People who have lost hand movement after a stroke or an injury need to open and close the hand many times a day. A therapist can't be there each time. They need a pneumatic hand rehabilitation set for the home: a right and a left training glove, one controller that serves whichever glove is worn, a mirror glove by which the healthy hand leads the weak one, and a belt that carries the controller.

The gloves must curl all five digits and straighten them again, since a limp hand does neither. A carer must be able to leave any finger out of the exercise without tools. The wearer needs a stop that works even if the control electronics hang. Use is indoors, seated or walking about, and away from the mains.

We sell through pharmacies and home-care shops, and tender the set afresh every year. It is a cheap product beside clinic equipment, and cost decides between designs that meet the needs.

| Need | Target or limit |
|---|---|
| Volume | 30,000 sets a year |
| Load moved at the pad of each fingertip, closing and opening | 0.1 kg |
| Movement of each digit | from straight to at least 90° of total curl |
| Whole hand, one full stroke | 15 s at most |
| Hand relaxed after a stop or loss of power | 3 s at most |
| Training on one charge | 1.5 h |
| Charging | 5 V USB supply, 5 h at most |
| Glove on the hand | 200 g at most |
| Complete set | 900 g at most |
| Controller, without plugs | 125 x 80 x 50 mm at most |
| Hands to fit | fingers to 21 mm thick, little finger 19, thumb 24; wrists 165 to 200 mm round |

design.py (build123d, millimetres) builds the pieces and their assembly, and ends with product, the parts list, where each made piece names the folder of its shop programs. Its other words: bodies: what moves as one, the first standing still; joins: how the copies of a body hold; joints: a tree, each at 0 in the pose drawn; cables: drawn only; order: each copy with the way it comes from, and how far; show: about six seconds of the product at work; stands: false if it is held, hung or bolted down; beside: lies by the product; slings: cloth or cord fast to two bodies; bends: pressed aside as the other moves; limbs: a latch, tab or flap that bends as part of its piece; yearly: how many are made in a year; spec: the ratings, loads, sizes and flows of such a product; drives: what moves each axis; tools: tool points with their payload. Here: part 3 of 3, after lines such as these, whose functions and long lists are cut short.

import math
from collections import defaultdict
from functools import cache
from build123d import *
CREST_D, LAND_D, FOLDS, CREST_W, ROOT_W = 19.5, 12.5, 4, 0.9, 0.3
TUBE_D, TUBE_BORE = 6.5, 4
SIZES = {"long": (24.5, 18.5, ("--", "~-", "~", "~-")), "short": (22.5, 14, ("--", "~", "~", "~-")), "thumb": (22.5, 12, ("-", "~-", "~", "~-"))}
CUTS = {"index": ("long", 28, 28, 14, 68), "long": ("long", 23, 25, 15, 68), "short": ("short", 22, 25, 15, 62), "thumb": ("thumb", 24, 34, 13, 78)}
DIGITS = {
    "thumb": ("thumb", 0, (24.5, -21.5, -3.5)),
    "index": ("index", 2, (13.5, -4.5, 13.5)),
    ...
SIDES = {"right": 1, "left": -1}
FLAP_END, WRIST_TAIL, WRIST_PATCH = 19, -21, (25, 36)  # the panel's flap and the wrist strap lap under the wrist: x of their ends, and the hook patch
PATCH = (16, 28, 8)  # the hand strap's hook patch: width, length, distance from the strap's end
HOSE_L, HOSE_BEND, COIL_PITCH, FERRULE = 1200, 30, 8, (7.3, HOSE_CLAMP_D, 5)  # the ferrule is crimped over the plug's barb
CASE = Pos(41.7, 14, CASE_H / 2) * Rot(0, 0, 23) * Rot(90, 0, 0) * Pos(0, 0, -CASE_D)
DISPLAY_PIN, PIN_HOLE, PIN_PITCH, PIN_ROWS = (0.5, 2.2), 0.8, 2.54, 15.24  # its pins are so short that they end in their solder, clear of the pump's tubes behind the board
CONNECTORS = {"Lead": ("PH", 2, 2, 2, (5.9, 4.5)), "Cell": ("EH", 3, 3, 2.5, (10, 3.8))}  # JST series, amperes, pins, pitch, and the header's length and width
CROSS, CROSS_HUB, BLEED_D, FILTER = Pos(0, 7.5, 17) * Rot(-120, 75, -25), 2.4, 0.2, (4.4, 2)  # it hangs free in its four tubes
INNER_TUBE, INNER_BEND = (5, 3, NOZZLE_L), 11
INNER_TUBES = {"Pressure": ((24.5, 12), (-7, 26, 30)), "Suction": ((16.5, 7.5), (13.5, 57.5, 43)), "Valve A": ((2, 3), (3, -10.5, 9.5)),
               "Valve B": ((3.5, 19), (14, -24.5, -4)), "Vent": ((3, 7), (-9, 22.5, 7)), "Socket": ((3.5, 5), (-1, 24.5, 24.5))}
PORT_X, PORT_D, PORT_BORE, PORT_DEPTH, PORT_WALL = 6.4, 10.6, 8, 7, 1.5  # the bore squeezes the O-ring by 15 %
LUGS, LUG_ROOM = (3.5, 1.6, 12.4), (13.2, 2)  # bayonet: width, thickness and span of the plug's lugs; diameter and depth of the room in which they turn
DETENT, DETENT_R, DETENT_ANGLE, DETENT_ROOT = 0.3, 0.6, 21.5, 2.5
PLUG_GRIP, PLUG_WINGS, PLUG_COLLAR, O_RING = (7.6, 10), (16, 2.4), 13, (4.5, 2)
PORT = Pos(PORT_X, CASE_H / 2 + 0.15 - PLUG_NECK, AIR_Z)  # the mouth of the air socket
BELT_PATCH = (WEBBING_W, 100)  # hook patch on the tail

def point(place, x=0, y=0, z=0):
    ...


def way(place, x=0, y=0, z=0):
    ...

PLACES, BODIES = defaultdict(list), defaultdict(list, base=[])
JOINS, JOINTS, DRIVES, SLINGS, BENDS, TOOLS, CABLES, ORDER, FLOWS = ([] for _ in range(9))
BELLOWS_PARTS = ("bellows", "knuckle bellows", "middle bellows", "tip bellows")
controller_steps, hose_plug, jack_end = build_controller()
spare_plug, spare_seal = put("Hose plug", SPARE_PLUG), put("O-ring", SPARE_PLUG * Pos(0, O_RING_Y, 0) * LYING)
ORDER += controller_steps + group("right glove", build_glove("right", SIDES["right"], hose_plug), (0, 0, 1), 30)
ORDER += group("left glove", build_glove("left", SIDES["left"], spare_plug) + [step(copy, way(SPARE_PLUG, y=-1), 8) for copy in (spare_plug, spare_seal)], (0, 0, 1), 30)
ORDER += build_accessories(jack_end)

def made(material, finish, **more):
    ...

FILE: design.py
def bought(name, material, finish, **more):
    return {"bought": name, "material": material, "finish": finish, **more}


ORANGE, BLACK, FILM, ORANGE_CLOTH, BLACK_CLOTH = "#f08238 plastic", "#141414 plastic", "#1a1a1e plastic", "#f08440 fabric", "#1c1c1e fabric"
HOSE = bought("soft air tube 4 x 6.5, cut to length", "silicone", "black rubber", tube=TUBE_D)
STOPCOCK, LED_DISPLAY = "three-port air line stopcock, 4 mm, quarter turn between stops, vents its outlet when shut", f"two-digit white LED display, 14 mm, common cathode, pins {DISPLAY_PIN[1]} mm long, made to order"
PIECES = {
    # Elastomer bellows are blown by makers of bellows, and sold for such gloves by their diameter and number of folds.
    **{f"{size.title()} {part}": bought(f"pneumatic bellows actuator for a hand glove, blown in one piece, {CREST_D} mm, {size}, 1.5 bar", "TPE", BLACK, flexible=True) for size in SIZES for part in BELLOWS_PARTS},
    **{piece: made("acetal (POM)", BLACK) for piece in ("Clip", "Root collar", "Tip anchor", "Clip base")},
    **{f"{cut.title()} {part}": made("fabric", ORANGE_CLOTH) for cut in CUTS for part in ("strip", "sleeve", "fingertip cap")},
    **{f"{hand.title()} knuckle panel": made("fabric", ORANGE_CLOTH) for hand in SIDES},
    **{piece: made("fabric", BLACK_CLOTH) for piece in PLACES if piece.endswith(("back panel", "strap", "keeper")) or piece.startswith(("Pouch", "Belt", "Buckle tab"))},
    "Thumb base strip": made("fabric", BLACK_CLOTH),
    **{f"{kind} hook patch": bought(f"sew-on hook tape {size[0]} mm, cut to length", "fabric", BLACK_CLOTH) for kind, size in (("Hand", PATCH), ("Wrist", WRIST_PATCH), ("Belt", BELT_PATCH))},
    **{piece: HOSE for piece in PLACES if piece.endswith("tube")},
    **{f"{hand.title()} glove hose": {**HOSE, "bought": f"soft air tube 4 x 6.5, {HOSE_L} mm long"} for hand in SIDES},
    "Ferrule": bought("crimp ferrule for hose of 6.5 mm", "brass C260", "nickel"),
    "Valve body": bought(STOPCOCK, "PP", BLACK),
    "Valve plug": bought(STOPCOCK, "acetal (POM)", "white plastic"),
    **{piece: made("ABS", ORANGE) for piece in ("Manifold cover", "Manifold base", "Tub", "Front frame")},
    "Distributor": made("ABS", BLACK),
    "Distributor lid": made("ABS", BLACK, set=True),
    **{piece: made("acetal (POM)", BLACK) for piece in ("Air socket", "Hose plug", "Buckle")},
    "Face panel": made("acrylic", "#303036 clear", inside="white plastic"),
    "Face film": made("PET", FILM),
    "Board": made("FR4", "green plastic"),
    "Touch spring": made("spring steel", "nickel"),
    **{f"{name} tube": bought("soft air tube 3 x 5, cut to length", "silicone", "#e8e6e0 rubber", tube=INNER_TUBE[0]) for name in INNER_TUBES},
    **{piece: made("foam", "dark grey foam") for piece in ("Pump sleeve", "Foam pad", "Cell tape", "Valve tape")},
    "Pump": bought("diaphragm air pump with 370 motor, 5 V 4 W, 2.5 l/min, -58 to +100 kPa", "steel", "zinc steel", grams=62),
    "Solenoid valve": bought("three-port two-position solenoid air valve, normally closed, 5 V 0.8 W", "steel", "zinc steel", grams=15),

    "Vent valve": bought("two-port solenoid air release valve, normally open, orifice 1.2 mm, 5 V 0.8 W", "steel", "zinc steel", grams=7),
    "Cell": bought("lithium-ion cell 18650, 3.7 V 3000 mAh, with protection board, thermistor and leads", "steel", "blue plastic", grams=47),
    "Display": bought(LED_DISPLAY, "ABS", "white plastic", grams=3),
    "Display mask": bought(LED_DISPLAY, "PET", FILM),
    "USB socket": bought("USB-C receptacle, 6 pins, 5 V 3 A", "steel", "stainless steel 304", grams=0.6),
    "Jack": bought("3.5 mm jack socket PJ-320", "PA6", BLACK, grams=0.7),
    "Jack plug": bought("3.5 mm jack plug, moulded on the sensor's cable", "PVC", BLACK, grams=2),
    **{f"{kind} socket": bought(f"JST {series} header, {pins} pins, {amps} A", "PA6", "white plastic") for kind, (series, amps, pins, *_) in CONNECTORS.items()},
    **{f"{kind} plug": bought(f"JST {series} housing with contacts, {pins} pins, {amps} A", "PA6", "white plastic") for kind, (series, amps, pins, *_) in CONNECTORS.items()},
    "Inner cross": bought(f"hose cross 3 mm with filtered bleed orifice {BLEED_D} mm", "PP", "white plastic"),
    "O-ring": {"bought": f"ORING {O_RING[0]}x{O_RING[1]}", "material": "rubber NBR"},
    "Short screw": {"bought": "TAPPING 2.2x6.5"},
    "Long screw": {"bought": "TAPPING 2.2x9.5"},
    "Mirror glove": bought("knit glove, size L", "fabric", "#26282a fabric", grams=20),
    "Finger sensor": bought("finger bend switch, 5 V 10 mA", "ABS", BLACK, grams=2),
}


def curl(hand, part, digits=DIGITS):
    """Knuckle angles at that part of the way to a fist, or with a negative part to the open hand."""
    return {joint["name"]: round(abs(part) * joint["range"][part > 0], 1) for joint in JOINTS for digit in digits if "flexes" in joint and joint["name"].startswith(f"{hand} {digit}")}


def detent(name, side):
    """A free quarter of the air socket's rim."""
    rim = LUG_ROOM[0] / 2 + PORT_WALL
    corners = sorted([(side * LUGS[0] / 2, 0, side * DETENT_ROOT), (side * rim, 0, side * rim)])
    return {"name": name, "of": "Air socket-1", "box": [Vector(corners[0]), Vector(corners[1]) + (0, LUG_ROOM[1], 0)],
            "at": point(CASE * PORT, side * (rim - 1), LUG_ROOM[1] / 2, side * DETENT_ROOT), "axis": way(CASE, y=1), "range": [0, 3.5]}


def fist(hand):
    """The thumb tucks in first, and the fingers close over it."""
    return [{"move": {**curl(hand, 0.2), **curl(hand, 0.75, ["thumb"])}, "seconds": 0.6},
            {"move": {**curl(hand, 0.9), **curl(hand, 1, ["thumb"]), **curl(hand, 0.7, ["index"])}, "seconds": 0.5}]


def and_open(hand):
    return [{**fist(hand)[0], "seconds": 0.4}, {"move": curl(hand, -0.45), "seconds": 0.6}]


def turn_valves(hand, angle):
    return {f"{hand} {digit} valve": angle for digit in ("middle", "ring", "little")}


product = {
    "name": "Pneumatic hand rehabilitation glove set ML-115A",
    "yearly": 30000,
    "pieces": {piece: how if "bought" in how else {**how, "folder": piece.lower().replace(" ", "_")} for piece, how in PIECES.items()},
    "bodies": BODIES,
    "joins": JOINS,
    "joints": JOINTS,
    "drives": DRIVES,
    "slings": SLINGS,
    "bends": BENDS,
    "limbs": [detent("front detent", 1), detent("rear detent", -1)],
    "tools": TOOLS,
    # Supply: USB-C 5 V 0.8 A to the TP4056 charger; cell rail 3.7 V, 2.3 A at most when down to 3.1 V, through its protection board, three leads of AWG 22 to BT1 and the fuse F1, both of 3 A; behind the switch Q5, the MT3608 makes the 5 V rail of 1.1 A from it.
    # Pump 5 V 0.8 A: switch Q1, pulsed for the force, two leads to J3. Valves A, B and the vent valve, 5 V 0.16 A each and two at a time: Q2 to Q4, two leads each to J4 to J6.
    # Finger sensor: its cable to the jack J7. Speed and force keys: springs on two inputs of the controller chip.
    # The power key is the stop: its own latch U4, on a filtered rail of 2.8 V from U5, opens Q5, whatever the controller chip does.
    # Air: pump, valve A (on its outlet) or B (on its inlet), inner cross, socket, hose, distributor, hand valve, bellows. A alone on closes the hand, B alone on opens it, both off hold it.
    # The filtered bleed makes the pump's duty set the pressure, 83 kPa at most, however many fingers are open; were it shut, the pump would stall at 100 kPa, two thirds of what the bellows bear.
    "cables": CABLES,
    "order": ORDER,
    "show": [
        {"light": True, "move": curl("right", -0.45), "seconds": 0.4},
        *fist("right"),
        *and_open("right"),
        {"move": turn_valves("right", 90), "seconds": 0.4},
        {"move": curl("right", 0.2, ("thumb", "index")), "seconds": 0.6},
        {"move": {**curl("right", 0), **turn_valves("right", 0)}, "seconds": 0.4},
        *fist("left"),
        *and_open("left"),
        {"move": curl("left", 0), "seconds": 0.3},
    ],
    "stands": False,  # the gloves are worn
    "beside": ["Belt panel-1", "Belt strap-1", "Pouch-1"],
    "spec": {"grams": 750, "volts": 3.7, "watts": 5.6, "run_hours": 1.5, "flows": FLOWS},
}
